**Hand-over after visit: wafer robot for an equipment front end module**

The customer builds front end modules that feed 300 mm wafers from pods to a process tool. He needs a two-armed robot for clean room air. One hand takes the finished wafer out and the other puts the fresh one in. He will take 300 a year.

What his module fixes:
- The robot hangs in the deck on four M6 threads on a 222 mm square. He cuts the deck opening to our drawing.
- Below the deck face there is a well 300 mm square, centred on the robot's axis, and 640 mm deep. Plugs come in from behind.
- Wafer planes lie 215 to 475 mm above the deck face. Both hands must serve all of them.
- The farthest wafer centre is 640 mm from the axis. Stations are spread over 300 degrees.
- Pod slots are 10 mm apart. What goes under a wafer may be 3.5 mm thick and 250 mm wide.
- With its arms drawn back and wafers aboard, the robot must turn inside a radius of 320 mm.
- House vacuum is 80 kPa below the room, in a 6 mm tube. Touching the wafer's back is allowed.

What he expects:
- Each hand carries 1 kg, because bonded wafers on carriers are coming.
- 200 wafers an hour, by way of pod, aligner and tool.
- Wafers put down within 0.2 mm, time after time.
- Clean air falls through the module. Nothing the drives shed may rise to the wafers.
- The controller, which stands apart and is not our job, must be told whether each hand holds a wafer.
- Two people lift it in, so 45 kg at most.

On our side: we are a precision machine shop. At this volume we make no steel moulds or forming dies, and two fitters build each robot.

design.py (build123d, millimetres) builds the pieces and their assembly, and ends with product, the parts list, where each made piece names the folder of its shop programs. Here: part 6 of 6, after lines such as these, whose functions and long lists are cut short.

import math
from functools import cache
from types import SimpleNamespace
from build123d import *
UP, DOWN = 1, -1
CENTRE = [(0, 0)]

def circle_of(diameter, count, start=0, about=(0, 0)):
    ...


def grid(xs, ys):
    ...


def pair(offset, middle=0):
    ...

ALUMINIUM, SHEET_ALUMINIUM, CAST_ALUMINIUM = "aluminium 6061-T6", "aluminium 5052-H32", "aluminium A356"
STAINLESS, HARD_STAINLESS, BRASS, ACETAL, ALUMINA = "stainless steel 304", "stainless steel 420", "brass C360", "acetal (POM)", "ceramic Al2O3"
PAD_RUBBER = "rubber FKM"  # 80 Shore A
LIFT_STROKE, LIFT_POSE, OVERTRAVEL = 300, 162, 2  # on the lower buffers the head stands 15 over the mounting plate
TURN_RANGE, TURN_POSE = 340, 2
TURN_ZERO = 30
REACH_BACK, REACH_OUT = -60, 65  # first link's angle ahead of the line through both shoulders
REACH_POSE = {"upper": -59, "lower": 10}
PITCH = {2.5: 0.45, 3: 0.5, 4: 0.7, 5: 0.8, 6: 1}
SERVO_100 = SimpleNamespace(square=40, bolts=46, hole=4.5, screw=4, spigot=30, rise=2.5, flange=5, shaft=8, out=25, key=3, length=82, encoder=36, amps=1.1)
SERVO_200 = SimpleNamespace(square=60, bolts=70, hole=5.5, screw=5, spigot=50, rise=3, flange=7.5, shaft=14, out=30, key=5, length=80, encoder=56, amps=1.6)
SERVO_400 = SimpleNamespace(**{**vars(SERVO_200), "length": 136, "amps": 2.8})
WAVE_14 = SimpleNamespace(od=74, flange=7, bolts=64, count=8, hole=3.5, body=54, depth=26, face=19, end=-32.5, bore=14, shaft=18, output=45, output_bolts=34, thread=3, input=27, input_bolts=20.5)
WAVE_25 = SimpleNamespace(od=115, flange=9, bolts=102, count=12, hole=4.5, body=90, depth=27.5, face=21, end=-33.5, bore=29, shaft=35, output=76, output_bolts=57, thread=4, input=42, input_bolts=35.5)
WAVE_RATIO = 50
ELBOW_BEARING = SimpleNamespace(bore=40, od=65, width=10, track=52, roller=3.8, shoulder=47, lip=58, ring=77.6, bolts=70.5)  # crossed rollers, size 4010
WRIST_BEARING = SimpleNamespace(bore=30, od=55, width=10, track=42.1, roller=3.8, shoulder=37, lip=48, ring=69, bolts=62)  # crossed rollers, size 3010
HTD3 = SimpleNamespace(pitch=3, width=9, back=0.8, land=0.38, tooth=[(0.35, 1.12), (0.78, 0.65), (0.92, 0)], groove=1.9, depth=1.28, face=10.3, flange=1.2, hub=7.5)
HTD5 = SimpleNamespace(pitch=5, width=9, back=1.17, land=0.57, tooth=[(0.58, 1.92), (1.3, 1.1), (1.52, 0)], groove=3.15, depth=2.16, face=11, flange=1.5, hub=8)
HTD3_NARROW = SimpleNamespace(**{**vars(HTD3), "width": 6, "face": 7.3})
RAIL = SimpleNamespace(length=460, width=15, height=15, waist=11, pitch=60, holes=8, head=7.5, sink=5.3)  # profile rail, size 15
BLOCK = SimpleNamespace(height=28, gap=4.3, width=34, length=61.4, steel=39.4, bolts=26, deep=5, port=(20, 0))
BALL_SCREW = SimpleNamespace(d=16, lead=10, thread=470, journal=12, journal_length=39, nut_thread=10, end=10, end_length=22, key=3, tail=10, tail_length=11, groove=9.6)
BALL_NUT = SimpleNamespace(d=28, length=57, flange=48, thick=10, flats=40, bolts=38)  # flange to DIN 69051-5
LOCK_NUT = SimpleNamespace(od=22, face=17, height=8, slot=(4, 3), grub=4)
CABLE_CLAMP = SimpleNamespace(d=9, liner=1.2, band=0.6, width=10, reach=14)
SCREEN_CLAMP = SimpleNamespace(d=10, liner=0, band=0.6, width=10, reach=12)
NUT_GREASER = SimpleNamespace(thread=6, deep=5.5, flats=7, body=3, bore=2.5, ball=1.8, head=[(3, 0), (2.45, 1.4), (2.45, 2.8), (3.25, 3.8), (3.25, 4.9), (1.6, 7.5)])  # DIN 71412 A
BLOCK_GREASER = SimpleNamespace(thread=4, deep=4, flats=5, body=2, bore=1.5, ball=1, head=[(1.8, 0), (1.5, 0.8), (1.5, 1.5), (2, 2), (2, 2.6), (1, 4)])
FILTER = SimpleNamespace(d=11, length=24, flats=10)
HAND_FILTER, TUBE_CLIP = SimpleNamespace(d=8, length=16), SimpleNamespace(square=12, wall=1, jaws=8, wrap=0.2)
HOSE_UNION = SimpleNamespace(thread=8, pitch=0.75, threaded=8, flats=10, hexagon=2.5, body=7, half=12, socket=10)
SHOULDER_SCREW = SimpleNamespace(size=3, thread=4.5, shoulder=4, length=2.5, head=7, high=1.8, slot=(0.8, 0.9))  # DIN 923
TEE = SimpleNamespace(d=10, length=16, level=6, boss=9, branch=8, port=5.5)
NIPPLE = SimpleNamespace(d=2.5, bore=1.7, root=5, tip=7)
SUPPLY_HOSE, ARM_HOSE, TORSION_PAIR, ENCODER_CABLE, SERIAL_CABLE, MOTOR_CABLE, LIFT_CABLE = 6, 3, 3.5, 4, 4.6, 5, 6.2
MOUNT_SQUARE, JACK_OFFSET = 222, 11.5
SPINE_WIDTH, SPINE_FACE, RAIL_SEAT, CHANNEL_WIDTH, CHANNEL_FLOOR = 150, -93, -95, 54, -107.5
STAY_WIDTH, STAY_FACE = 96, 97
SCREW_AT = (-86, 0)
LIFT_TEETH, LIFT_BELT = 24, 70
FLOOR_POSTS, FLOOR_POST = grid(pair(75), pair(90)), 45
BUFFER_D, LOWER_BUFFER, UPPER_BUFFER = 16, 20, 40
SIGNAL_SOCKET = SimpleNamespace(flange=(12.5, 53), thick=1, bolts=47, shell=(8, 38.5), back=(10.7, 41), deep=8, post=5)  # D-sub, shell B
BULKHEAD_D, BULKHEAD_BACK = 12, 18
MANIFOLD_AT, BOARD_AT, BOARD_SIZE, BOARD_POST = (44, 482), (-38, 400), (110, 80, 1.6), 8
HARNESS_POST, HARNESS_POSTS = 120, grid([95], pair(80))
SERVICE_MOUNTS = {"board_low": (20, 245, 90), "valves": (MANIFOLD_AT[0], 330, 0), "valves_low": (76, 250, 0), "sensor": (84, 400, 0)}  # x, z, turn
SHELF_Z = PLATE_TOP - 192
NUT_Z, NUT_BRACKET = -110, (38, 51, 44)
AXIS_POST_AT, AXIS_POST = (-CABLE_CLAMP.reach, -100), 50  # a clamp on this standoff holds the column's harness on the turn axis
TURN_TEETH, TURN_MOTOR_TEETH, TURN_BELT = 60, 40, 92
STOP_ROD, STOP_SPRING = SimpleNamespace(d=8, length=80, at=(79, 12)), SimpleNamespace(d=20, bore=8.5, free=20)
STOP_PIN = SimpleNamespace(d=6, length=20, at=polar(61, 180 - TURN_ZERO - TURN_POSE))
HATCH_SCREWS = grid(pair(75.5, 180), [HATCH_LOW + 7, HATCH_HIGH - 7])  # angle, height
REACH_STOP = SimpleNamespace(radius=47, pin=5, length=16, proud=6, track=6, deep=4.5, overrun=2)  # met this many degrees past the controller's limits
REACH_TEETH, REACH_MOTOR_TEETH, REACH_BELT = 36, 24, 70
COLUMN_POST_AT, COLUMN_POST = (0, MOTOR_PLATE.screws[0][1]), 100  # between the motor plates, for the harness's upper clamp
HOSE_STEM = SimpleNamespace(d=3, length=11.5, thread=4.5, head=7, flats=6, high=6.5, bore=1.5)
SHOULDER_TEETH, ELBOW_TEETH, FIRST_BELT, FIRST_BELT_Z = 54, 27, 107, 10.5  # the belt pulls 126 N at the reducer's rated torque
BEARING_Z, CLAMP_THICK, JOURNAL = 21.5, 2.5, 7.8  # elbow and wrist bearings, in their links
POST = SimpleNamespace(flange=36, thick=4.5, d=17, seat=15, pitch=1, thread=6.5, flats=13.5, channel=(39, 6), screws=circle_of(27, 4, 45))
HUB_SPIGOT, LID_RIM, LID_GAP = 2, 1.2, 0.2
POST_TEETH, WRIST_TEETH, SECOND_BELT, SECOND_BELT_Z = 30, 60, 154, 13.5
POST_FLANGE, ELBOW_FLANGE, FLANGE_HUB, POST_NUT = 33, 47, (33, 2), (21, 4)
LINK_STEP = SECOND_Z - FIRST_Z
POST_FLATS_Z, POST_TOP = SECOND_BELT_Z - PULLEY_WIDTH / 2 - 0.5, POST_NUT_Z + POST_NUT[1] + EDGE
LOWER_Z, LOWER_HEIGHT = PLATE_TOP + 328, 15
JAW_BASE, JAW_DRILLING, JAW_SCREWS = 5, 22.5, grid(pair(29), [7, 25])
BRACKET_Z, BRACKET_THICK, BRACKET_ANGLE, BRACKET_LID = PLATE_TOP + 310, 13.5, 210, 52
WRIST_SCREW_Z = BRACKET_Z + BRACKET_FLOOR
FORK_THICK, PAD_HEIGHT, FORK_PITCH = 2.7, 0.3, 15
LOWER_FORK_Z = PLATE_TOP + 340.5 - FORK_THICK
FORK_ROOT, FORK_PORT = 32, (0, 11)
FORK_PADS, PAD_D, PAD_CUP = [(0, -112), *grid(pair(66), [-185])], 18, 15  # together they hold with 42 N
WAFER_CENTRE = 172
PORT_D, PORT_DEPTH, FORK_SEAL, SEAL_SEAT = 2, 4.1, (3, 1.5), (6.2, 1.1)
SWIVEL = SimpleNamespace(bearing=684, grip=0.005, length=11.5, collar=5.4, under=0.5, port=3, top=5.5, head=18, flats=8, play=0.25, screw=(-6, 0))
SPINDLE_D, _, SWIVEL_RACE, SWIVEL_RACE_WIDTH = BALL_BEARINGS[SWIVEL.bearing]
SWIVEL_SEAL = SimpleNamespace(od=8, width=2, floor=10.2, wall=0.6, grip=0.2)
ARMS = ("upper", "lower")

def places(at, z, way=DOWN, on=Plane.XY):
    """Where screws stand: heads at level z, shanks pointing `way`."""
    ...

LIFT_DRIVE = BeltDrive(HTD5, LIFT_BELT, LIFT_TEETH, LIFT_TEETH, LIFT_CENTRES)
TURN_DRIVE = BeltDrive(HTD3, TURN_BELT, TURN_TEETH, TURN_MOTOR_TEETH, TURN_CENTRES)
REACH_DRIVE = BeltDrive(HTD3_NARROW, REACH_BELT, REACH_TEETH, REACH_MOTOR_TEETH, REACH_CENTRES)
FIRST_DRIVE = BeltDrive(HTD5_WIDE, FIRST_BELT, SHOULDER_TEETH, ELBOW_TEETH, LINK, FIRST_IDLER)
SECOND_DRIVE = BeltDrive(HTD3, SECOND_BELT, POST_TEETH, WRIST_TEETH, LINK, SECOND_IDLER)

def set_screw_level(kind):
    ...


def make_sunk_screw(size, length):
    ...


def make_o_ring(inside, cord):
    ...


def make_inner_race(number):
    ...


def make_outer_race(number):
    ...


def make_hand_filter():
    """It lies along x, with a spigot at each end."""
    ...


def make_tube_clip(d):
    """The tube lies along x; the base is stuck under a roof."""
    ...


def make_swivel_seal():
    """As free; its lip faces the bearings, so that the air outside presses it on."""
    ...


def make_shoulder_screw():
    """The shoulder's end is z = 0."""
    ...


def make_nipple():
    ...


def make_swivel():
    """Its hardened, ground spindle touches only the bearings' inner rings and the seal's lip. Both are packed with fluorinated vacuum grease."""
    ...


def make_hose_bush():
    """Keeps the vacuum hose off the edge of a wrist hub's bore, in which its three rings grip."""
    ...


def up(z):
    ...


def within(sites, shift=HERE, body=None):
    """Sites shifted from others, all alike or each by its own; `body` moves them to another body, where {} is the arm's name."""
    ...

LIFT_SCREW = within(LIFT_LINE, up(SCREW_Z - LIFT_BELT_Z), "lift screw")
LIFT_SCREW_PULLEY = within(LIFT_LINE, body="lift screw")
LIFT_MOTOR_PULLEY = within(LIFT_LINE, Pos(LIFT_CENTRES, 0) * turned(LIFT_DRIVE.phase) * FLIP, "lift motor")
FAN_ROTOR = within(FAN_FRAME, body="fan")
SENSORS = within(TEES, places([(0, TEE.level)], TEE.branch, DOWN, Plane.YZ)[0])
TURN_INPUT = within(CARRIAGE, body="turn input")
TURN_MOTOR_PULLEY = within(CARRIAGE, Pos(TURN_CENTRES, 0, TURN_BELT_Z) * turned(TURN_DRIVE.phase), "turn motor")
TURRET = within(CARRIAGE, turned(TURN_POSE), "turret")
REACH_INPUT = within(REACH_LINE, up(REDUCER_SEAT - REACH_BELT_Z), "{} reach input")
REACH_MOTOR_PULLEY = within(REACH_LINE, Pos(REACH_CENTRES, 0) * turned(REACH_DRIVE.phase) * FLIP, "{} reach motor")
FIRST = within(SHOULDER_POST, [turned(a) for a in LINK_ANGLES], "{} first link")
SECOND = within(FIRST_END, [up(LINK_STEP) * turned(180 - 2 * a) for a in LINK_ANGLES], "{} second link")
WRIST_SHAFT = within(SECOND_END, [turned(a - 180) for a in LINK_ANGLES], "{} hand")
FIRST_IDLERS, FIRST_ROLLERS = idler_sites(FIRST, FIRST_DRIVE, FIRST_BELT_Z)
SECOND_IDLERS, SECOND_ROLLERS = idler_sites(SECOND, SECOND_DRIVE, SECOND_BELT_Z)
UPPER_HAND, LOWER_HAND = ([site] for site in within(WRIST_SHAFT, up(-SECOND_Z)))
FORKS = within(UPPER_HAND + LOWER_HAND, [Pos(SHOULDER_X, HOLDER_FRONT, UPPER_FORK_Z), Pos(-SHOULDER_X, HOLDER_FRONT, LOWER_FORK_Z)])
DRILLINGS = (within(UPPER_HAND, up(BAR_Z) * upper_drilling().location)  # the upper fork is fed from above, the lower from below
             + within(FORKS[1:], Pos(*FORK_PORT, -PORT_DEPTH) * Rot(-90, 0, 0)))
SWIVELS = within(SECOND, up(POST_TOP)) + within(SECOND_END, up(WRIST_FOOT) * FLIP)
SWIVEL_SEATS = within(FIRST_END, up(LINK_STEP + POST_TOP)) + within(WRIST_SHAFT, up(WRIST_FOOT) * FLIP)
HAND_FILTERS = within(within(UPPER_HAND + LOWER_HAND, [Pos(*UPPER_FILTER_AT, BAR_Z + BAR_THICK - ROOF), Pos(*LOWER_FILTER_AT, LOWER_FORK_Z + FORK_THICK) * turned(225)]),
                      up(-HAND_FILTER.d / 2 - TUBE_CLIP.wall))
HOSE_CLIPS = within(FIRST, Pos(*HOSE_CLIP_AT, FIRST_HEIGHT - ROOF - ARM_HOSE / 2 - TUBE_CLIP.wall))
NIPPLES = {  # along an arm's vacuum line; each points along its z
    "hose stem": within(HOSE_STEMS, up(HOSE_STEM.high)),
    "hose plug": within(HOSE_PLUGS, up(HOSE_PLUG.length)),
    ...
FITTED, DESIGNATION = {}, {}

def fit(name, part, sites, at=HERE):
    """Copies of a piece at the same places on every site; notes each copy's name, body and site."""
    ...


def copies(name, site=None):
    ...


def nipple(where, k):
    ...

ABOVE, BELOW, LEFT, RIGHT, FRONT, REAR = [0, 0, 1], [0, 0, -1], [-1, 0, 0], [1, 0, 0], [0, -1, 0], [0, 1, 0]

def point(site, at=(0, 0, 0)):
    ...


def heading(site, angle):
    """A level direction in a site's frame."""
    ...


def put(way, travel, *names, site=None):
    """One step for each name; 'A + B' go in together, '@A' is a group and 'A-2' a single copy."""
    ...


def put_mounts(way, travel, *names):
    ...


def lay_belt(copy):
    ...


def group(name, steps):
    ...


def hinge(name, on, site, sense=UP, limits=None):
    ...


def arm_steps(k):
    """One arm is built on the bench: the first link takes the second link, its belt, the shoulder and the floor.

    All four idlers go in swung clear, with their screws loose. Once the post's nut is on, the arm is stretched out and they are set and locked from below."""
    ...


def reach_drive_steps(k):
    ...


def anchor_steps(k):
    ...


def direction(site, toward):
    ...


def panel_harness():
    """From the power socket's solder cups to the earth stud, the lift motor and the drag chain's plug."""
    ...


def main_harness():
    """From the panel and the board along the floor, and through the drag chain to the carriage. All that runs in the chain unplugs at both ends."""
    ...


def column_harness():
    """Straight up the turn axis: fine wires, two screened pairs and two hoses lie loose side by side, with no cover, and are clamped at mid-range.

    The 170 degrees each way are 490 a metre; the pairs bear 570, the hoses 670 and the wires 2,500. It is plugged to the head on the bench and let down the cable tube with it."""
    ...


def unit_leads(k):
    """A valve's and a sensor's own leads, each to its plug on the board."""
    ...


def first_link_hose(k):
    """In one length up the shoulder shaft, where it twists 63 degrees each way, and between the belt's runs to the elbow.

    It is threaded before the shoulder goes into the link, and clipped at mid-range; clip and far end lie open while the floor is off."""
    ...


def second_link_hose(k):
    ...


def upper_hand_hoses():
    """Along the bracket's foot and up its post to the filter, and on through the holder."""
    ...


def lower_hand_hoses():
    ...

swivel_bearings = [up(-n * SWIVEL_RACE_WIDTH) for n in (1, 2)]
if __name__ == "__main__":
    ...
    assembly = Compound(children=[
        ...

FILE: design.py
        *fit("Jaw screw", make_sunk_screw(3, 10), FORKS[1:], places(JAW_SCREWS, LOWER_Z - LOWER_FORK_Z, UP)),  # Jaw screw
        *fit("Top seal", make_o_ring(*FORK_SEAL), FORKS, Pos(*FORK_PORT, FORK_THICK + SEAL_SEAT[1] / 2)),  # Top seal
        *fit("Bottom seal", make_o_ring(*FORK_SEAL), FORKS, Pos(*FORK_PORT, -SEAL_SEAT[1] / 2)),  # Bottom seal
        *fit("Swivel", make_swivel(), SWIVELS),  # Swivel
        *fit("Swivel bearing inner", make_inner_race(SWIVEL.bearing), SWIVELS, swivel_bearings),  # Swivel bearing inner
        *fit("Swivel bearing outer", make_outer_race(SWIVEL.bearing), SWIVEL_SEATS, swivel_bearings),  # Swivel bearing outer
        *fit("Swivel seal", make_swivel_seal(), SWIVEL_SEATS, up(-SWIVEL_SEAL.floor)),  # Swivel seal
        *fit("Swivel screw", make_shoulder_screw(), SWIVELS[2:], Pos(*SWIVEL.screw, SWIVEL.top)),  # Swivel screw
        *fit("Hose clip", make_tube_clip(ARM_HOSE), HOSE_CLIPS),  # Hose clip
        *fit("Filter clip", make_tube_clip(HAND_FILTER.d), HAND_FILTERS),  # Filter clip
        *fit("Hand filter", make_hand_filter(), HAND_FILTERS),  # Hand filter
        *fit("Nipple", make_nipple(), [site for sites in NIPPLES.values() for site in sites]),  # Nipple
        *fit("Hose bush", make_hose_bush(), within(UPPER_HAND + LOWER_HAND, [up(BRACKET_Z + HUB_SPIGOT), up(WRIST_SCREW_Z)])),  # Hose bush
    ])

    PAINT = "#c9c8bd paint"
    MADE = {
        (ALUMINIUM, PAINT): ["Mounting plate", "Column", "Head tray", "Head housing", "Drive ring", "First link", "Link floor", "Second link", "Elbow cap",
                             "Lower wrist hub", "Upper wrist hub", "Lower holder", "Bracket foot", "Bracket post", "Upper holder", "Fork clamp", "Fork jaw"],
        (SHEET_ALUMINIUM, PAINT): ["Front cover", "Rear cover", "Base floor", "Hatch", "Idler lid", "Second link lid", "Lower holder lid", "Wrist lid", "Bracket lid", "Duct lid", "Upper holder lid"],
        (ALUMINIUM, "aluminium"): ["Bottom plate", "Spine", "Stay", "Bearing block", "Lift motor plate", "Manifold", "Nut bracket", "Turn motor mount", "Column foot", "Reach motor plate", "Clamp bracket",
                                   "Turn pulley", "Reach pulley", "Shoulder pulley", "Elbow pulley", "Post pulley", "Wrist pulley"],
        (SHEET_ALUMINIUM, "aluminium"): ["Service plate"],
        (CAST_ALUMINIUM, PAINT): ["Carriage"],
        (STAINLESS, "stainless steel"): ["Connector panel", "Fixed chain bracket", "Moving chain bracket", "Junction bracket", "Turn stop", "Stop dog", "Nut ring", "Shaft anchor", "Shoulder shaft", "Elbow post", "Elbow shaft",
                                         "Elbow clamp ring", "Elbow flange", "Post spacer", "Post flange", "Idler eccentric", "Idler roller", "Wide idler eccentric", "Wide idler roller", "Wrist shaft", "Wrist clamp ring"],
        (HARD_STAINLESS, "stainless steel"): ["Swivel"],
        (BRASS, "nickel"): ["Hose stem", "Hose plug"],
        (PAD_RUBBER, "black rubber"): ["Jaw pad"],
        (ACETAL, "white plastic"): ["Cable tube", "Hose bush"],
        (ALUMINA, "#e6dcae ceramic"): ["Fork", "Fork backplate"],
        ("FR4", "green plastic"): ["Interface board"],
    }

    def unit(name, material, grams, finish=None, **more):
        return {"bought": name, "material": material, "finish": finish or material, "grams": grams, **more}

    def thread(male, d, z0, z1, at=CENTRE, pitch=None, on=Plane.XY):
        return [{"male": male, "d": d, "pitch": pitch or PITCH[d], "from": point((None, on.location), (x, y, z0)), "to": point((None, on.location), (x, y, z1))} for x, y in at]

    def grease_port(g, mouth, at, on=Plane.XY):
        return thread(False, g.thread, mouth, mouth - g.deep - 2, [at], on=on)

    def motor(name, rating, case, shaft):
        return {f"{name} motor case": unit(f"AC servo motor {rating}", "aluminium", case, "black paint"), f"{name} motor shaft": unit(f"AC servo motor {rating}", "steel", shaft)}

    def reducer(name, w, rating, case, output, wave):
        sold_as = f"strain wave reducer, hollow unit {rating}, bore {w.bore}"
        return {f"{name} reducer case": unit(sold_as, "steel", case),
                f"{name} reducer output": unit(sold_as, "steel", output, threads=thread(False, w.thread, w.face, w.face - 1.5 * w.thread, circle_of(w.output_bolts, w.count))),
                f"{name} reducer input": unit(sold_as, "steel", wave, threads=thread(False, 3, w.end, w.end + 4.5, circle_of(w.input_bolts, 6)))}

    def rollers(name, b, outer, inner):
        sold_as = f"crossed roller bearing {b.bore}x{b.od}x{b.width}"
        return {f"{name} bearing outer": unit(sold_as, "steel", outer), f"{name} bearing inner": unit(sold_as, "steel", inner)}

    def belt(drive):
        kind, length = drive.kind, drive.teeth * drive.kind.pitch
        return unit(f"timing belt round-tooth {kind.pitch} mm, {kind.width} wide, endless, {length} long, {drive.teeth} teeth", "rubber", round(0.0065 * kind.pitch * length, 1), "black rubber", flexible=True)

    def pulley(kind, teeth, shaft, grams, form="flanged"):
        return unit(f"timing pulley round-tooth {kind.pitch} mm, {teeth} teeth, {form}, for {kind.width} wide, bore {shaft} with keyway", "aluminium", grams,
                    threads=thread(False, 4, shaft / 2, shaft / 2 + 5, [(0, set_screw_level(kind))], on=Plane.YZ))

    def standoff(size, length, stud, grams):
        return unit(f"hexagon standoff M{size} x {length:g}, male-female", "stainless steel", grams, threads=thread(True, size, 0, -stud) + thread(False, size, length, max(length - 2.5 * size, 1)))

    def hardened_pin(d, length, grams):
        return unit(f"hardened dowel pin {d} m6 x {length}, steel, ISO 8734", "hardened steel, 60 HRC", grams, "ground steel")

    STUD_M5 = thread(True, 5, 0, -4)
    PLANNED = {"Elbow post": {"threads": thread(True, POST.seat, LINK_STEP + POST_TOP, LINK_STEP + POST_TOP - POST.thread, pitch=POST.pitch)},
               "Hose stem": {"threads": thread(True, HOSE_STEM.d, -HOSE_STEM.length, HOSE_STEM.thread - HOSE_STEM.length)}}
    RAIL_SET = f"profile rail and carriage 15, standard, {RAIL.length} long, 11.4 kN"
    SCREW_SET = f"ball screw and nut {BALL_SCREW.d} x {BALL_SCREW.lead}, thread {BALL_SCREW.thread} long, 10.8 kN"
    SUPPORT_SET, FAN_SET = "flanged ball screw support with paired angular bearings, bore 12", "axial fan 60 x 60 x 25 with brushless motor, 24 V 2 W, 38 m3/h"
    CLAMP_SET = f"cable clamp, rubber-lined stainless P-clip {CABLE_CLAMP.d}, band {CABLE_CLAMP.width} wide, for M4"
    CHAIN_SET = "drag chain 15 x 30 inside, R 38, travel 416"
    UNITS = {
        **motor("Lift", "60 flange, 0.4 kW, 3000 rpm, brake", 1357, 203),
        **motor("Turn", "60 flange, 0.2 kW, 3000 rpm", 783, 117),
        **motor("Reach", "40 flange, 0.1 kW, 3000 rpm", 435, 46),
        **reducer("Turn", WAVE_25, f"25, {WAVE_RATIO} to 1, 39 N m", 1428, 420, 200),
        **reducer("Reach", WAVE_14, f"14, {WAVE_RATIO} to 1, 5.4 N m", 483, 142, 74),
        **rollers("Elbow", ELBOW_BEARING, 90, 65),
        **rollers("Wrist", WRIST_BEARING, 71, 49),
        "Rail": unit(RAIL_SET, "steel", 667),
        "Rail block": unit(RAIL_SET, "steel", 180, threads=thread(False, 4, BLOCK.height, BLOCK.height - BLOCK.deep, grid(pair(BLOCK.bolts / 2), pair(BLOCK.bolts / 2)), on=Plane.YZ)
                           + grease_port(BLOCK_GREASER, BLOCK.length / 2, BLOCK.port)),
        "Block grease nipple": unit("grease nipple M4 for rail carriage 15, straight", "brass", 0.8, "nickel", threads=thread(True, BLOCK_GREASER.thread, 0, -BLOCK_GREASER.deep)),
        "Nut grease nipple": unit("grease nipple M6, DIN 71412 A, straight", "zinc steel", 3.1, threads=thread(True, NUT_GREASER.thread, 0, -NUT_GREASER.deep)),
        "Ball screw": unit(SCREW_SET, "steel", 730, threads=thread(True, BALL_SCREW.d, 0, BALL_SCREW.thread, pitch=BALL_SCREW.lead)
                           + thread(True, BALL_SCREW.journal, -BALL_SCREW.journal_length, BALL_SCREW.nut_thread - BALL_SCREW.journal_length, pitch=1)),
        "Ball nut": unit(SCREW_SET, "steel", 241, threads=thread(False, BALL_SCREW.d, -BALL_NUT.thick, BALL_NUT.length - BALL_NUT.thick, pitch=BALL_SCREW.lead)
                         + grease_port(NUT_GREASER, BALL_NUT.flats / 2, (0, -BALL_NUT.thick / 2), Plane.YZ)),
        "Screw support": unit(SUPPORT_SET, "steel", 130, "blackened steel"),
        "Screw support inner": unit(SUPPORT_SET, "steel", 25),
        "Support nut": unit("precision lock nut M12 x 1, 22 x 8, radial screws", "alloy steel 42CrMo4", 16, "blackened steel", threads=thread(False, BALL_SCREW.journal, 0, LOCK_NUT.height, pitch=1)),
        "Post nut": unit("slotted ring nut M15x1", "steel", 5, threads=thread(False, POST.seat, 0, POST_NUT[1], pitch=1)),
        "Circlip": unit("external circlip DIN 471 10x1", "spring steel", 0.4, "blackened steel", flexible=True),
        "Stop pin": hardened_pin(STOP_PIN.d, STOP_PIN.length, 4.4),
        "Stop rod": hardened_pin(STOP_ROD.d, STOP_ROD.length, 31.5),
        "Stop spring": unit(f"urethane spring {STOP_SPRING.d} x {STOP_SPRING.bore}, {STOP_SPRING.free} long when free, 90 Shore A", "rubber", 6, "black rubber"),
        "Reach stop pin": hardened_pin(REACH_STOP.pin, REACH_STOP.length, 2.5),
        "Lift screw pulley": pulley(HTD5, LIFT_TEETH, BALL_SCREW.end, 45, "plain"),  # the slack belt slides off this one
        "Lift motor pulley": pulley(HTD5, LIFT_TEETH, SERVO_400.shaft, 44),
        "Turn motor pulley": pulley(HTD3, TURN_MOTOR_TEETH, SERVO_200.shaft, 41),
        "Reach motor pulley": pulley(HTD3_NARROW, REACH_MOTOR_TEETH, SERVO_100.shaft, 13),
        "Lift belt": belt(LIFT_DRIVE),
        "Turn belt": belt(TURN_DRIVE),
        "Reach belt": belt(REACH_DRIVE),
        **{f"{arm.title()} {link} belt": belt(drive) for arm in ARMS for link, drive in (("first", FIRST_DRIVE), ("second", SECOND_DRIVE))},
        "Lower buffer": unit(f"urethane buffer {BUFFER_D} x {LOWER_BUFFER}, stud M5", "rubber", 7, "black rubber", threads=thread(True, 5, 0, -8)),
        "Upper buffer": unit(f"urethane buffer {BUFFER_D} x {UPPER_BUFFER}, stud M5", "rubber", 12, "black rubber", threads=thread(True, 5, 0, -8)),
        "Fan frame": unit(FAN_SET, "PBT", 38, "black plastic"),
        "Fan rotor": unit(FAN_SET, "PBT", 26, "black plastic"),
        "Drag chain": unit(CHAIN_SET, "pa6 glass filled", 104, "black plastic"),
        "Chain end": unit(CHAIN_SET, "pa6 glass filled", 8, "black plastic"),
        "Floor standoff": standoff(4, FLOOR_POST, 8, 15),
        "Service standoff": standoff(4, (SPINE_WIDTH - STAY_WIDTH) / 2, 8, 9),
        "Board standoff": standoff(3, BOARD_POST, 6, 2),
        "Harness post": standoff(6, HARNESS_POST, 8, 81),
        "Axis post": standoff(4, AXIS_POST, 8, 17),
        "Column post": standoff(6, COLUMN_POST, 10, 67),
        "Cable clamp band": unit(CLAMP_SET, "stainless steel", 3.5),
        "Cable clamp liner": unit(CLAMP_SET, "rubber", 0.8, "black rubber"),
        "Screen clamp": unit(f"screen earthing clamp, bare plated P-clip {SCREEN_CLAMP.d}, band {SCREEN_CLAMP.width} wide, for M4", "brass", 3, "nickel"),
        "Tie mount": unit("cable tie mount, saddle 16 x 10, for M4", "pa6", 0.7, "white plastic"),
        "Power socket": unit("circular connector, square flange receptacle, 19 pins, 250 V 7.5 A", "aluminium", 28),
        "Signal socket": unit("high-density D-sub socket, 44 poles, panel mount", "steel", 14, "zinc steel"),
        "Jack post": standoff(3, SIGNAL_SOCKET.post, 6, 0.9),  # the plug's screws lock into these
        "Vacuum bulkhead": unit("push-in bulkhead union for tube 6, M12x1", "brass", 20, "nickel", threads=thread(True, BULKHEAD_D, 0, -16, pitch=1)),
        "Bulkhead nut": unit("bulkhead nut M12x1", "brass", 2, "nickel", threads=thread(False, BULKHEAD_D, 0, 4, pitch=1)),
        "Gallery plug": unit("blanking plug M5 with sealing washer, hexagon 7", "brass", 1.8, "nickel", threads=STUD_M5),
        "Supply fitting": unit("push-in fitting with check valve, M5, tube 6", "brass", 9, "nickel", threads=STUD_M5),
        "Vacuum filter": unit("inline vacuum filter, 10 um, M5 male-female", "aluminium", 7, threads=STUD_M5 + thread(False, 5, FILTER.length, FILTER.length - 5.5)),
        "Sensor tee": unit("adjustable run tee, M5 male, two M5 female", "brass", 10, "nickel",
                           threads=STUD_M5 + thread(False, 5, TEE.length, TEE.length - TEE.port) + thread(False, 5, TEE.branch, TEE.branch - TEE.port, [(0, TEE.level)], on=Plane.YZ)),
        "Outlet fitting": unit("push-in fitting, M5, tube 3", "brass", 5, "nickel", threads=STUD_M5),
        "Vacuum valve": unit("solenoid valve 3/2 for vacuum, latching, 15 wide, manifold mount, 24 V 2 W", "PBT", 38, "black plastic"),
        "Vacuum sensor": unit("vacuum sensor 0 to -100 kPa, M5, 24 V, output 1 to 5 V", "stainless steel", 9, threads=STUD_M5),
        "Hose union": unit("push-in bulkhead union for tube 3, M8x0.75", "brass", 6, "nickel", threads=thread(True, HOSE_UNION.thread, 0, -HOSE_UNION.threaded, pitch=HOSE_UNION.pitch)),
        "Hose union nut": unit("bulkhead nut M8x0.75", "brass", 0.8, "nickel", threads=thread(False, HOSE_UNION.thread, 0, HOSE_UNION.hexagon, pitch=HOSE_UNION.pitch)),
        "Swivel seal": unit(f"rotary shaft lip seal {SPINDLE_D} x {SWIVEL_SEAL.od} x {SWIVEL_SEAL.width}, FKM", "rubber FKM", 0.2, "black rubber"),
        "Swivel screw": unit("slotted shoulder screw DIN 923 M3 x 2.5", "stainless steel", 1, threads=thread(True, SHOULDER_SCREW.size, 0, -SHOULDER_SCREW.thread)),
        "Hand filter": unit("inline vacuum filter, 5 um, with spigots for tube 3 x 2", "PP", 0.7, "white plastic"),
        "Hose clip": unit(f"self-adhesive clip for tube {ARM_HOSE}", "pa6", 0.2, "white plastic"),
        "Filter clip": unit(f"self-adhesive clip for tube {HAND_FILTER.d}", "pa6", 0.3, "white plastic"),
        "Nipple": unit("tube nipple 2.5 x 12 for tube 3 x 2", "stainless steel", 0.2),
    }

    LIFT_LIMITS = (-LIFT_POSE - OVERTRAVEL, LIFT_STROKE - LIFT_POSE + OVERTRAVEL)
    # The lift's range ends on its buffers. Those of turn and reach are the controller's, 2 degrees short of their stops.
    joints = [
        {"name": "lift", "type": "slide", "on": "base", "moves": "carriage", "at": [*SCREW_AT, SHELF_Z + NUT_Z], "axis": ABOVE, "range": list(LIFT_LIMITS)},
        hinge("turn", "carriage", TURRET[0], limits=pair(TURN_RANGE / 2, TURN_ZERO)),
        *[hinge(site[0], "base", site) for site in LIFT_SCREW + LIFT_MOTOR_PULLEY + FAN_ROTOR],
        *[hinge(site[0], "carriage", site) for site in TURN_INPUT + TURN_MOTOR_PULLEY],
    ]

    couples = [
        {"follows": "lift screw", "drive": "lift", "ratio": -360 / BALL_SCREW.lead, "between": ["Ball screw-1", "Ball nut-1"], "unit": True},
        {"follows": "lift motor", "drive": "lift screw", "ratio": 1, "between": ["Lift motor pulley-1", "Lift screw pulley-1"], "belt": "Lift belt-1"},
        {"follows": "turn input", "drive": "turn", "ratio": -WAVE_RATIO, "between": ["Turn reducer input-1", "Turn reducer output-1"], "unit": True},
        {"follows": "turn motor", "drive": "turn input", "ratio": TURN_TEETH / TURN_MOTOR_TEETH, "between": ["Turn motor pulley-1", "Turn pulley-1"], "belt": "Turn belt-1"},
    ]
    drives = [
        {"joint": "lift", "by": ["Lift motor case-1", "Lift motor shaft-1"], "rated": 718, "peak": 2150, "speed": 500, "brake": True},  # 1.27 N m, lead 10, 90 %
        {"joint": "fan", "by": ["Fan frame-1", "Fan rotor-1"], "rated": 0.003, "peak": 0.01, "speed": 27000, "brake": False},
        {"joint": "turn", "by": ["Turn motor case-1", "Turn motor shaft-1"], "rated": 33.6, "peak": 98, "speed": 240, "brake": False},  # 0.64 N m x 75, 70 %
    ]
    for k, (arm, sense) in enumerate(zip(ARMS, (UP, DOWN))):
        n, back, out = k + 1, REACH_BACK - REACH_POSE[arm], REACH_OUT - REACH_POSE[arm]
        joints += [
            hinge(f"{arm} reach", "turret", FIRST[k], sense, (back, out)),
            hinge(f"{arm} elbow", FIRST[k][0], SECOND[k], -sense, (2 * back, 2 * out)),
            hinge(f"{arm} wrist", SECOND[k][0], within(WRIST_SHAFT, up(BEARING_Z))[k], sense, (back, out)),
            *[hinge(site[0], "turret", site, sense) for site in (REACH_INPUT[k], REACH_MOTOR_PULLEY[k])],
        ]
        couples += [
            {"follows": f"{arm} reach input", "drive": f"{arm} reach", "ratio": -WAVE_RATIO, "between": [f"Reach reducer input-{n}", f"Reach reducer output-{n}"], "unit": True},
            {"follows": f"{arm} reach motor", "drive": f"{arm} reach input", "ratio": REACH_TEETH / REACH_MOTOR_TEETH, "between": [f"Reach motor pulley-{n}", f"Reach pulley-{n}"], "belt": f"Reach belt-{n}"},
            # each link carries its belt round a pulley that is fixed to the body before it; elbow and wrist count about opposite axes
            {"follows": f"{arm} elbow", "drive": f"{arm} reach", "ratio": SHOULDER_TEETH / ELBOW_TEETH, "between": [f"Elbow pulley-{n}", f"Shoulder pulley-{n}"], "belt": f"{arm.title()} first belt-1", "planet": True},
            {"follows": f"{arm} wrist", "drive": f"{arm} elbow", "ratio": POST_TEETH / WRIST_TEETH, "between": [f"Wrist pulley-{n}", f"Post pulley-{n}"], "belt": f"{arm.title()} second belt-1", "planet": True},
        ]
        for link, on, sites, roller, joint in (("first", FIRST, FIRST_ROLLERS, "Wide idler roller", "elbow"), ("second", SECOND, SECOND_ROLLERS, "Idler roller", "wrist")):
            for j in (2 * k, 2 * k + 1):  # the belts are open: the idlers run on their backs, and so turn the other way round
                joints += [hinge(sites[j][0], on[k][0], sites[j], sense)]
                couples += [{"follows": sites[j][0], "drive": f"{arm} {joint}", "between": [f"{roller}-{j + 1}", f"{joint.title()} pulley-{n}"], "belt": f"{arm.title()} {link} belt-1", "crossed": True}]
        drives += [{"joint": f"{arm} reach", "by": [f"Reach motor case-{n}", f"Reach motor shaft-{n}"], "rated": 5.4, "peak": 18, "speed": 240, "brake": False}]  # the reducer's ratings, to which the drive limits the motor

    def join(first, second, kind):
        """Each copy of the first piece with the copy of the second on the same site."""
        return [[a, b, kind] for a, *here in FITTED[first] for b, *there in FITTED[second] if here == there]

    PRESSED = [("Frame dowel", "Spine"), ("Stop pin", "Column foot"), ("Reach stop pin", "Head housing"), ("Jaw pin", "Fork jaw"), ("Shoulder bearing outer", "Drive ring"), ("Shoulder bearing inner", "Shoulder shaft"),
               ("Stop rod", "Stop dog"), ("Anchor dowel", "Shaft anchor"), ("Shoulder dowel", "Shoulder shaft"), ("Floor dowel", "First link"), ("Elbow dowel", "Elbow shaft"), ("Hub dowel", "Lower wrist hub"),
               ("Tray dowel", "Head tray"), ("Swivel bearing inner", "Swivel"),
               *[(f"{kind} bearing {ring}", f"{kind} {seat}") for kind in ("Idler", "Wide idler") for ring, seat in (("inner", "eccentric"), ("outer", "roller"))]]
    joins = [j for a, b in PRESSED for j in join(a, b, "press")] + join("Fork backplate", "Fork", "glue")  # epoxy, as on the nipples
    joins += [[bush, f"{arm.title()} wrist hub-1", "press"] for bush, arm in zip(copies("Hose bush"), ARMS)] + join("Shaft anchor", "Shoulder shaft", "clamp")
    joins += [[clip, f"{arm.title()} holder-1", "glue"] for clip, arm in zip(copies("Filter clip"), ARMS)] + join("Hand filter", "Filter clip", "snap") + join("Hose clip", "First link", "glue")
    ported = [copy for name in ("Hose stem", "Hose plug", "Swivel", "Elbow post", "Wrist shaft", "Upper holder", "Fork jaw") for copy in copies(name)]
    joins += [[a, b, "glue"] for a, b in zip(copies("Nipple"), ported)]

    bodies = {}
    for copy, body, _ in (entry for entries in FITTED.values() for entry in entries):
        bodies.setdefault(body, []).append(copy)

    astern, under_shelf = heading(TURRET[0], 90), [[0, 0, -130], [150, 0, 0]]
    # Screws and nuts on what moves go in with a medium thread locker. Earth points and the seats of the covers' screws are masked from paint and anodising.
    order = [
        *group("spine", put(RIGHT, 30, "Spine", "Rail", "Rail screw") + put(BELOW, 20, "Frame dowel-1 + Frame dowel-2") + put(ABOVE, 330, "Frame dowel-3 + Frame dowel-4", "Rail block")
               + put(ABOVE, 15, "Block grease nipple-1 + Block grease nipple-3") + put(BELOW, 15, "Block grease nipple-2 + Block grease nipple-4")),
        *put(ABOVE, 20, "Bottom plate", "@spine", "Lower buffer", "Harness post-1 + Harness post-2"),
        *put_mounts(ABOVE, 20, "front_floor", "rear_floor", "lift_floor"),
        *put(BELOW, 40, "Spine screw", "Screw support + Screw support inner", "Support screw"),
        *group("lift screw", put(ABOVE, 270, "Ball screw + Ball nut", "Nut bracket") + put(BELOW, 300, "Ball nut screw")),
        *put(ABOVE, 570, "@lift screw"),
        *put(BELOW, 40, "Support nut", "Lift screw pulley"),
        *put(heading(LIFT_SCREW_PULLEY[0], 0), 20, "Lift screw set screw"),
        *put(ABOVE, 40, "Tail bearing inner + Tail bearing outer", "Circlip", "Bearing block"),
        *put(RIGHT, 30, "Bearing block screw"),
        *group("lift drive", put(ABOVE, 150, "Lift motor plate", "Lift motor case + Lift motor shaft", "Lift motor screw") + put(BELOW, 30, "Lift motor pulley")
               + put(heading(LIFT_MOTOR_PULLEY[0], 0), 20, "Lift motor set screw")),
        *put(FRONT, 90, "@lift drive"),
        *lay_belt("Lift belt-1"),
        *put(BELOW, 50, "Lift plate washer", "Lift plate screw", "Fan frame + Fan rotor", "Fan screw"),
        *put(RIGHT, 180, "Carriage", "Rail block screw", "Nut bracket screw", "Nut grease nipple", "Axis post"),
        *group("turn stop", put(ABOVE, 30, "Turn stop", "Stop dog", "Stop spring") + put(REAR, 85, "Stop rod")),
        *put(ABOVE, 50, "Turn reducer case + Turn reducer output + Turn reducer input", "Turn reducer screw", "@turn stop", "Turn stop screw", "Upper buffer"),
        *put(BELOW, 30, "Turn pulley", "Turn pulley screw"),
        *group("turn drive", put(ABOVE, 30, "Turn motor case + Turn motor shaft", "Turn motor pulley") + put(heading(TURN_MOTOR_PULLEY[0], 0), 20, "Turn motor set screw")
               + put(ABOVE, 40, "Turn motor mount") + put(BELOW, 100, "Turn motor screw")),
        {"put": ["@turn drive"], "path": under_shelf},
        *lay_belt("Turn belt-1"),
        *[{"put": copies(name), "path": under_shelf} for name in ("Turn mount washer", "Turn mount screw")],
        *group("column", put(ABOVE, 90, "Column foot", "Stop pin", "Cable tube", "Cable tube screw", "Column") + put(BELOW, 30, "Column foot screw")),
        *put(ABOVE, 350, "@column", "Turn output screw"),
        *group("junction", put(REAR, 20, "Junction bracket", "Hose union") + put(FRONT, 20, "Hose union nut")),
        {"put": ["@junction"], "path": [[10, 0, 0], [0, 0, -30], [0, 100, 0]]},
        *put(RIGHT, 15, "Junction screw"),
        *put(RIGHT, 30, "Stay"),
        *put(BELOW, 30, "Stay screw"),
        *put(REAR, 60, "Moving chain bracket", "Moving bracket screw", "Carriage earth washer", "Carriage earth screw"),
        *group("chain", put(LEFT, 20, "Fixed chain bracket", "Drag chain + Chain end", "Chain screw") + put(RIGHT, 20, "Chain nut")),
        *put(REAR, 80, "@chain", "Fixed bracket screw"),
        {"put": copies("Chain end screw"), "path": [[35, 0, 0], [0, 60, 0]]},
        *put(LEFT, 10, "Chain end nut"),
        *group("connectors", put(REAR, 30, "Connector panel", "Power socket", "Signal socket", "Socket screw", "Jack post", "Vacuum bulkhead")
               + put(FRONT, 30, "Bulkhead nut", "Earth washer-1", "Earth screw") + put(REAR, 30, "Earth nut-1", "Earth washer-2", "Earth nut-2")),
        *put(REAR, 40, "@connectors"),
        *put(ABOVE, 20, "Panel foot screw"),
        *group("services", put(FRONT, 45, "Service plate", "Manifold", "Manifold screw", "Board standoff") + put(REAR, 15, "Manifold nut", "Board nut")
               + put(LEFT, 15, "Gallery plug") + put(BELOW, 50, "Supply fitting", "Vacuum filter", "Sensor tee", "Outlet fitting")
               + [step for k, site in enumerate(SENSORS) for step in put(direction(site, ABOVE), 15, "Vacuum sensor", site=k)]
               + put(FRONT, 45, "Vacuum valve", "Valve screw", "Interface board", "Board screw", "Screen clamp", "Screen clamp screw") + put_mounts(FRONT, 45, *SERVICE_MOUNTS)
               + put(REAR, 15, "Tie mount nut", "Screen clamp nut")),
        *put(FRONT, 80, "Service standoff", "@services", "Service plate screw"),
        *put(ABOVE, 210, "Mounting plate", "Top plate screw", "Levelling screw"),
        *put(ABOVE, 30, "Head tray", "Tray dowel", "Column top screw"),
        *group("head", put(ABOVE, 30, "Head housing", "Reach stop pin") + arm_steps(0) + arm_steps(1) + put(ABOVE, 130, "@upper arm", "@lower arm")
               + put(BELOW, 60, "Reach reducer screw", "Reach pulley", "Reach pulley screw")
               + reach_drive_steps(0) + reach_drive_steps(1)
               + put(BELOW, 100, "Reach plate washer", "Reach plate screw", "Head earth washer", "Head earth screw", "Column post", "Clamp bracket", "Clamp bracket screw")
               + anchor_steps(0) + anchor_steps(1) + put(heading(TURRET[0], 180), 90, "Cable clamp band + Cable clamp liner", "Cable clamp screw", site=1)),
        *put(ABOVE, 150, "@head", "Housing screw"),
        *put(BELOW, 30, "Tray screw"),
        *[{"put": what, "path": [[12, 0, 0], [0, 0, -90], [0, -150, 0]]} for what in (["Cable clamp band-1", "Cable clamp liner-1"], ["Cable clamp screw-1"])],
        *[step for k, arm in enumerate(ARMS) for step in group(f"{arm} fork", put(BELOW, 5, "Fork", "Fork backplate", site=k))],
        *group("jaw", put(ABOVE, 15, "Fork jaw", "Jaw pin", "Jaw pad", "Bottom seal-2", "@lower fork") + put(astern, 20, nipple("fork", 1))),
        *group("lower hand", put(BELOW, 30, "Lower holder", "Top seal-2", "@jaw", "Jaw screw", "Filter clip-2", "Hand filter-2", "Lower holder lid", "Lower lid screw")),
        *put(ABOVE, 50, "Lower wrist hub", "Hose bush-2", "Lower wrist screw", "Hub dowel", "@lower hand", "Holder screw", "Lower jack screw", "Wrist lid", "Wrist lid screw"),
        *group("upper hand", put(direction(DRILLINGS[0], ABOVE), 10, "Upper holder", nipple("fork", 0))
               + put(BELOW, 20, "Top seal-1", "@upper fork", "Bottom seal-1", "Fork clamp", "Fork clamp screw", "Filter clip-1", "Hand filter-1")
               + put(BELOW, 55, "Upper holder lid", "Upper lid screw", "Bracket post", "Bracket foot", "Bracket screw", "Upper jack screw", "Duct lid", "Duct lid screw")),
        *put(ABOVE, 60, "Upper wrist hub", "Hose bush-1", "@upper hand", "Upper wrist screw"),
        *put(astern, 80, "Bracket lid"),
        *put(ABOVE, 10, "Bracket lid screw"),
        *put(heading(TURRET[0], 180), 70, "Hatch"),
        *[step for copy, (angle, _) in zip(copies("Hatch screw"), HATCH_SCREWS) for step in put(heading(TURRET[0], angle), 15, copy)],
        *put(BELOW, 60, "Floor standoff", "Base floor", "Base floor screw"),
        *put(FRONT, 130, "Front cover"),
        *put(REAR, 135, "Rear cover", "Panel cover screw"),
        *put(LEFT, 30, "Left cover screw"),
        *put(RIGHT, 30, "Right cover screw"),
        *put(ABOVE, 40, "Mounting screw"),
    ]

    PICK_LIFT, STATION = 8, -150

    def reach(arm, angle):
        return {f"{arm} reach": angle - REACH_POSE[arm]}

    def suction(start, finish):
        return {"of": "air", "bar": -0.8, "in": start, "out": finish, "bore": 0.8}

    def in_nipple(where, k):
        return point(NIPPLES[where][k], (0, 0, NIPPLE.tip - 1))

    PASSAGES = (("wrist shaft", "wrist swivel"), ("elbow swivel", "elbow post"), ("hose plug", "hose stem"))
    flows = [suction(point(site, (*FORK_PADS[1], FORK_THICK - 0.5)), in_nipple("fork", k)) for k, site in enumerate(FORKS)]
    flows += [suction(in_nipple(start, k), in_nipple(finish, k)) for k in range(len(ARMS)) for start, finish in PASSAGES]
    tools = [{"on": copy, "at": point(site, (0, -WAFER_CENTRE, FORK_THICK + PAD_HEIGHT)), "payload_kg": 1} for copy, site in zip(copies("Fork"), FORKS)]

    product = {
        "name": "Dual-arm atmospheric wafer robot",
        "yearly": 300,
        "part_of": "equipment front end module",
        "pieces": {
            **{name: {"folder": name.lower().replace(" ", "_"), "material": material, "finish": finish, **PLANNED.get(name, {})} for (material, finish), names in MADE.items() for name in names},
            **{name: {"bought": designation, **({"finish": "stainless steel"} if designation.startswith("ISO") else {})} for name, designation in DESIGNATION.items()},
            "Mounting screw": {"bought": DESIGNATION["Mounting screw"], "finish": "stainless steel", "hosted": True},
            **{name: {"bought": designation, "material": "rubber FKM"} for name, designation in DESIGNATION.items() if designation.startswith("ORING")},
            **UNITS,
        },
        "bodies": bodies,
        "joins": joins,
        "joints": joints,
        "stops": [{"joint": "lift", "at": LIFT_LIMITS[0], "between": ["Carriage-1", "Lower buffer-1"]}, {"joint": "lift", "at": LIFT_LIMITS[1], "between": ["Upper buffer-1", "Mounting plate-1"]}],
        "couples": couples,
        "drives": drives,
        "tools": tools,
        # The controller stands apart, on 230 V 550 VA. Its stop button and the enclosure's door interlocks take the torque off all drives and drop the brake.
        # Each drive limits its motor's current and trips on overload. The column turns only with both arms drawn back.
        # The brake holds the lift through its belt: the carriage is let down on its buffers before that belt is slackened.
        #   Load              Source                      Volts    Amps       Way
        #   lift motor        lift drive                  230 3~   2.8        power socket 2-5, screened 4 x 0.5
        #   lift brake        brake relay; holds when off  24      0.3        signal socket 19-20, AWG24, a plug of its own
        #   turn motor        turn drive                  230 3~   1.6        power socket 6-9, panel plug, screened 4 x 0.25, drag chain
        #   reach motors      a drive each                230 3~   1.1 each   power socket 10-17, panel plug, screened 4 x 0.25, drag chain, junction plug, fine wires up the turn axis
        #   earth             controller                                      power socket 1, the panel's stud, carriage, head; a core to each motor
        #   interface board   24 V supply, fuse of 1 A     24      0.6        signal socket 1-2, AWG26, J1
        #   encoders          board's regulator, or cell    5      0.15 each  J2-J5, screened cables; serial pairs in a screened cable to signal socket 3-10
        #   fan               board                        24      0.1        J6, AWG26
        #   vacuum valves     board's transistors, pulsed  24      0.1 each   J7-J8; grip and free from signal socket 11-14
        #   vacuum sensors    board                        24      0.02 each  J9-J10; 1 to 5 V, buffered, to signal socket 15-16
        #   ready line        board                                           signal socket 17, its return on 18
        # The power socket's solder cups are sleeved. The motor cables' screens end on the panel's stud; the signal cables' lie bare in the screen clamp.
        # Screens cross each plug pair on its last pins, and are not listed as cores
        # Vacuum, -80 kPa: bulkhead, check valve, manifold, orifice, valve, filter, sensor; one hose an arm through chain, union and column, another through the shoulder, two swivels, the hand's filter, the fork's pads.
        "harnesses": [panel_harness(), main_harness(), column_harness(), *[harness for k in range(len(ARMS)) for harness in (*unit_leads(k), first_link_hose(k), second_link_hose(k))],
                      *upper_hand_hoses(), *lower_hand_hoses()],
        "order": order,
        "show": [
            {"move": reach("lower", REACH_OUT), "seconds": 0.5},
            {"move": {"lift": PICK_LIFT}, "seconds": 0.25},
            {"move": reach("lower", REACH_BACK), "seconds": 0.8},
            {"move": {"turn": 90, "lift": STATION}, "seconds": 1},
            {"move": reach("upper", REACH_OUT), "seconds": 0.8},
            {"move": {"lift": STATION + PICK_LIFT}, "seconds": 0.25},
            {"move": reach("upper", REACH_BACK), "seconds": 0.8},
            {"move": {"lift": STATION + FORK_PITCH + PICK_LIFT}, "seconds": 0.2},
            {"move": reach("lower", REACH_OUT), "seconds": 0.8},
            {"move": {"lift": STATION + FORK_PITCH}, "seconds": 0.25},
            {"move": reach("lower", REACH_BACK), "seconds": 0.8},
        ],
        "stands": False,
        "mounted": ["Mounting plate-1", *copies("Mounting screw")],
        "spec": {
            "grams": 35000,
            "wafer": 300,
            "range_c": [15, 35],
            "loads": [{"on": tool["on"], "at": tool["at"], "way": BELOW, "newtons": 10 * tool["payload_kg"]} for tool in tools],
            "volts": 230,
            "watts": 550,
            "flows": flows,
            "mates": [["Mounting plate-1", f"holes {MOUNT_SQUARE}"], *[[copy, "end effector 300"] for copy in copies("Fork")]],
        },
    }
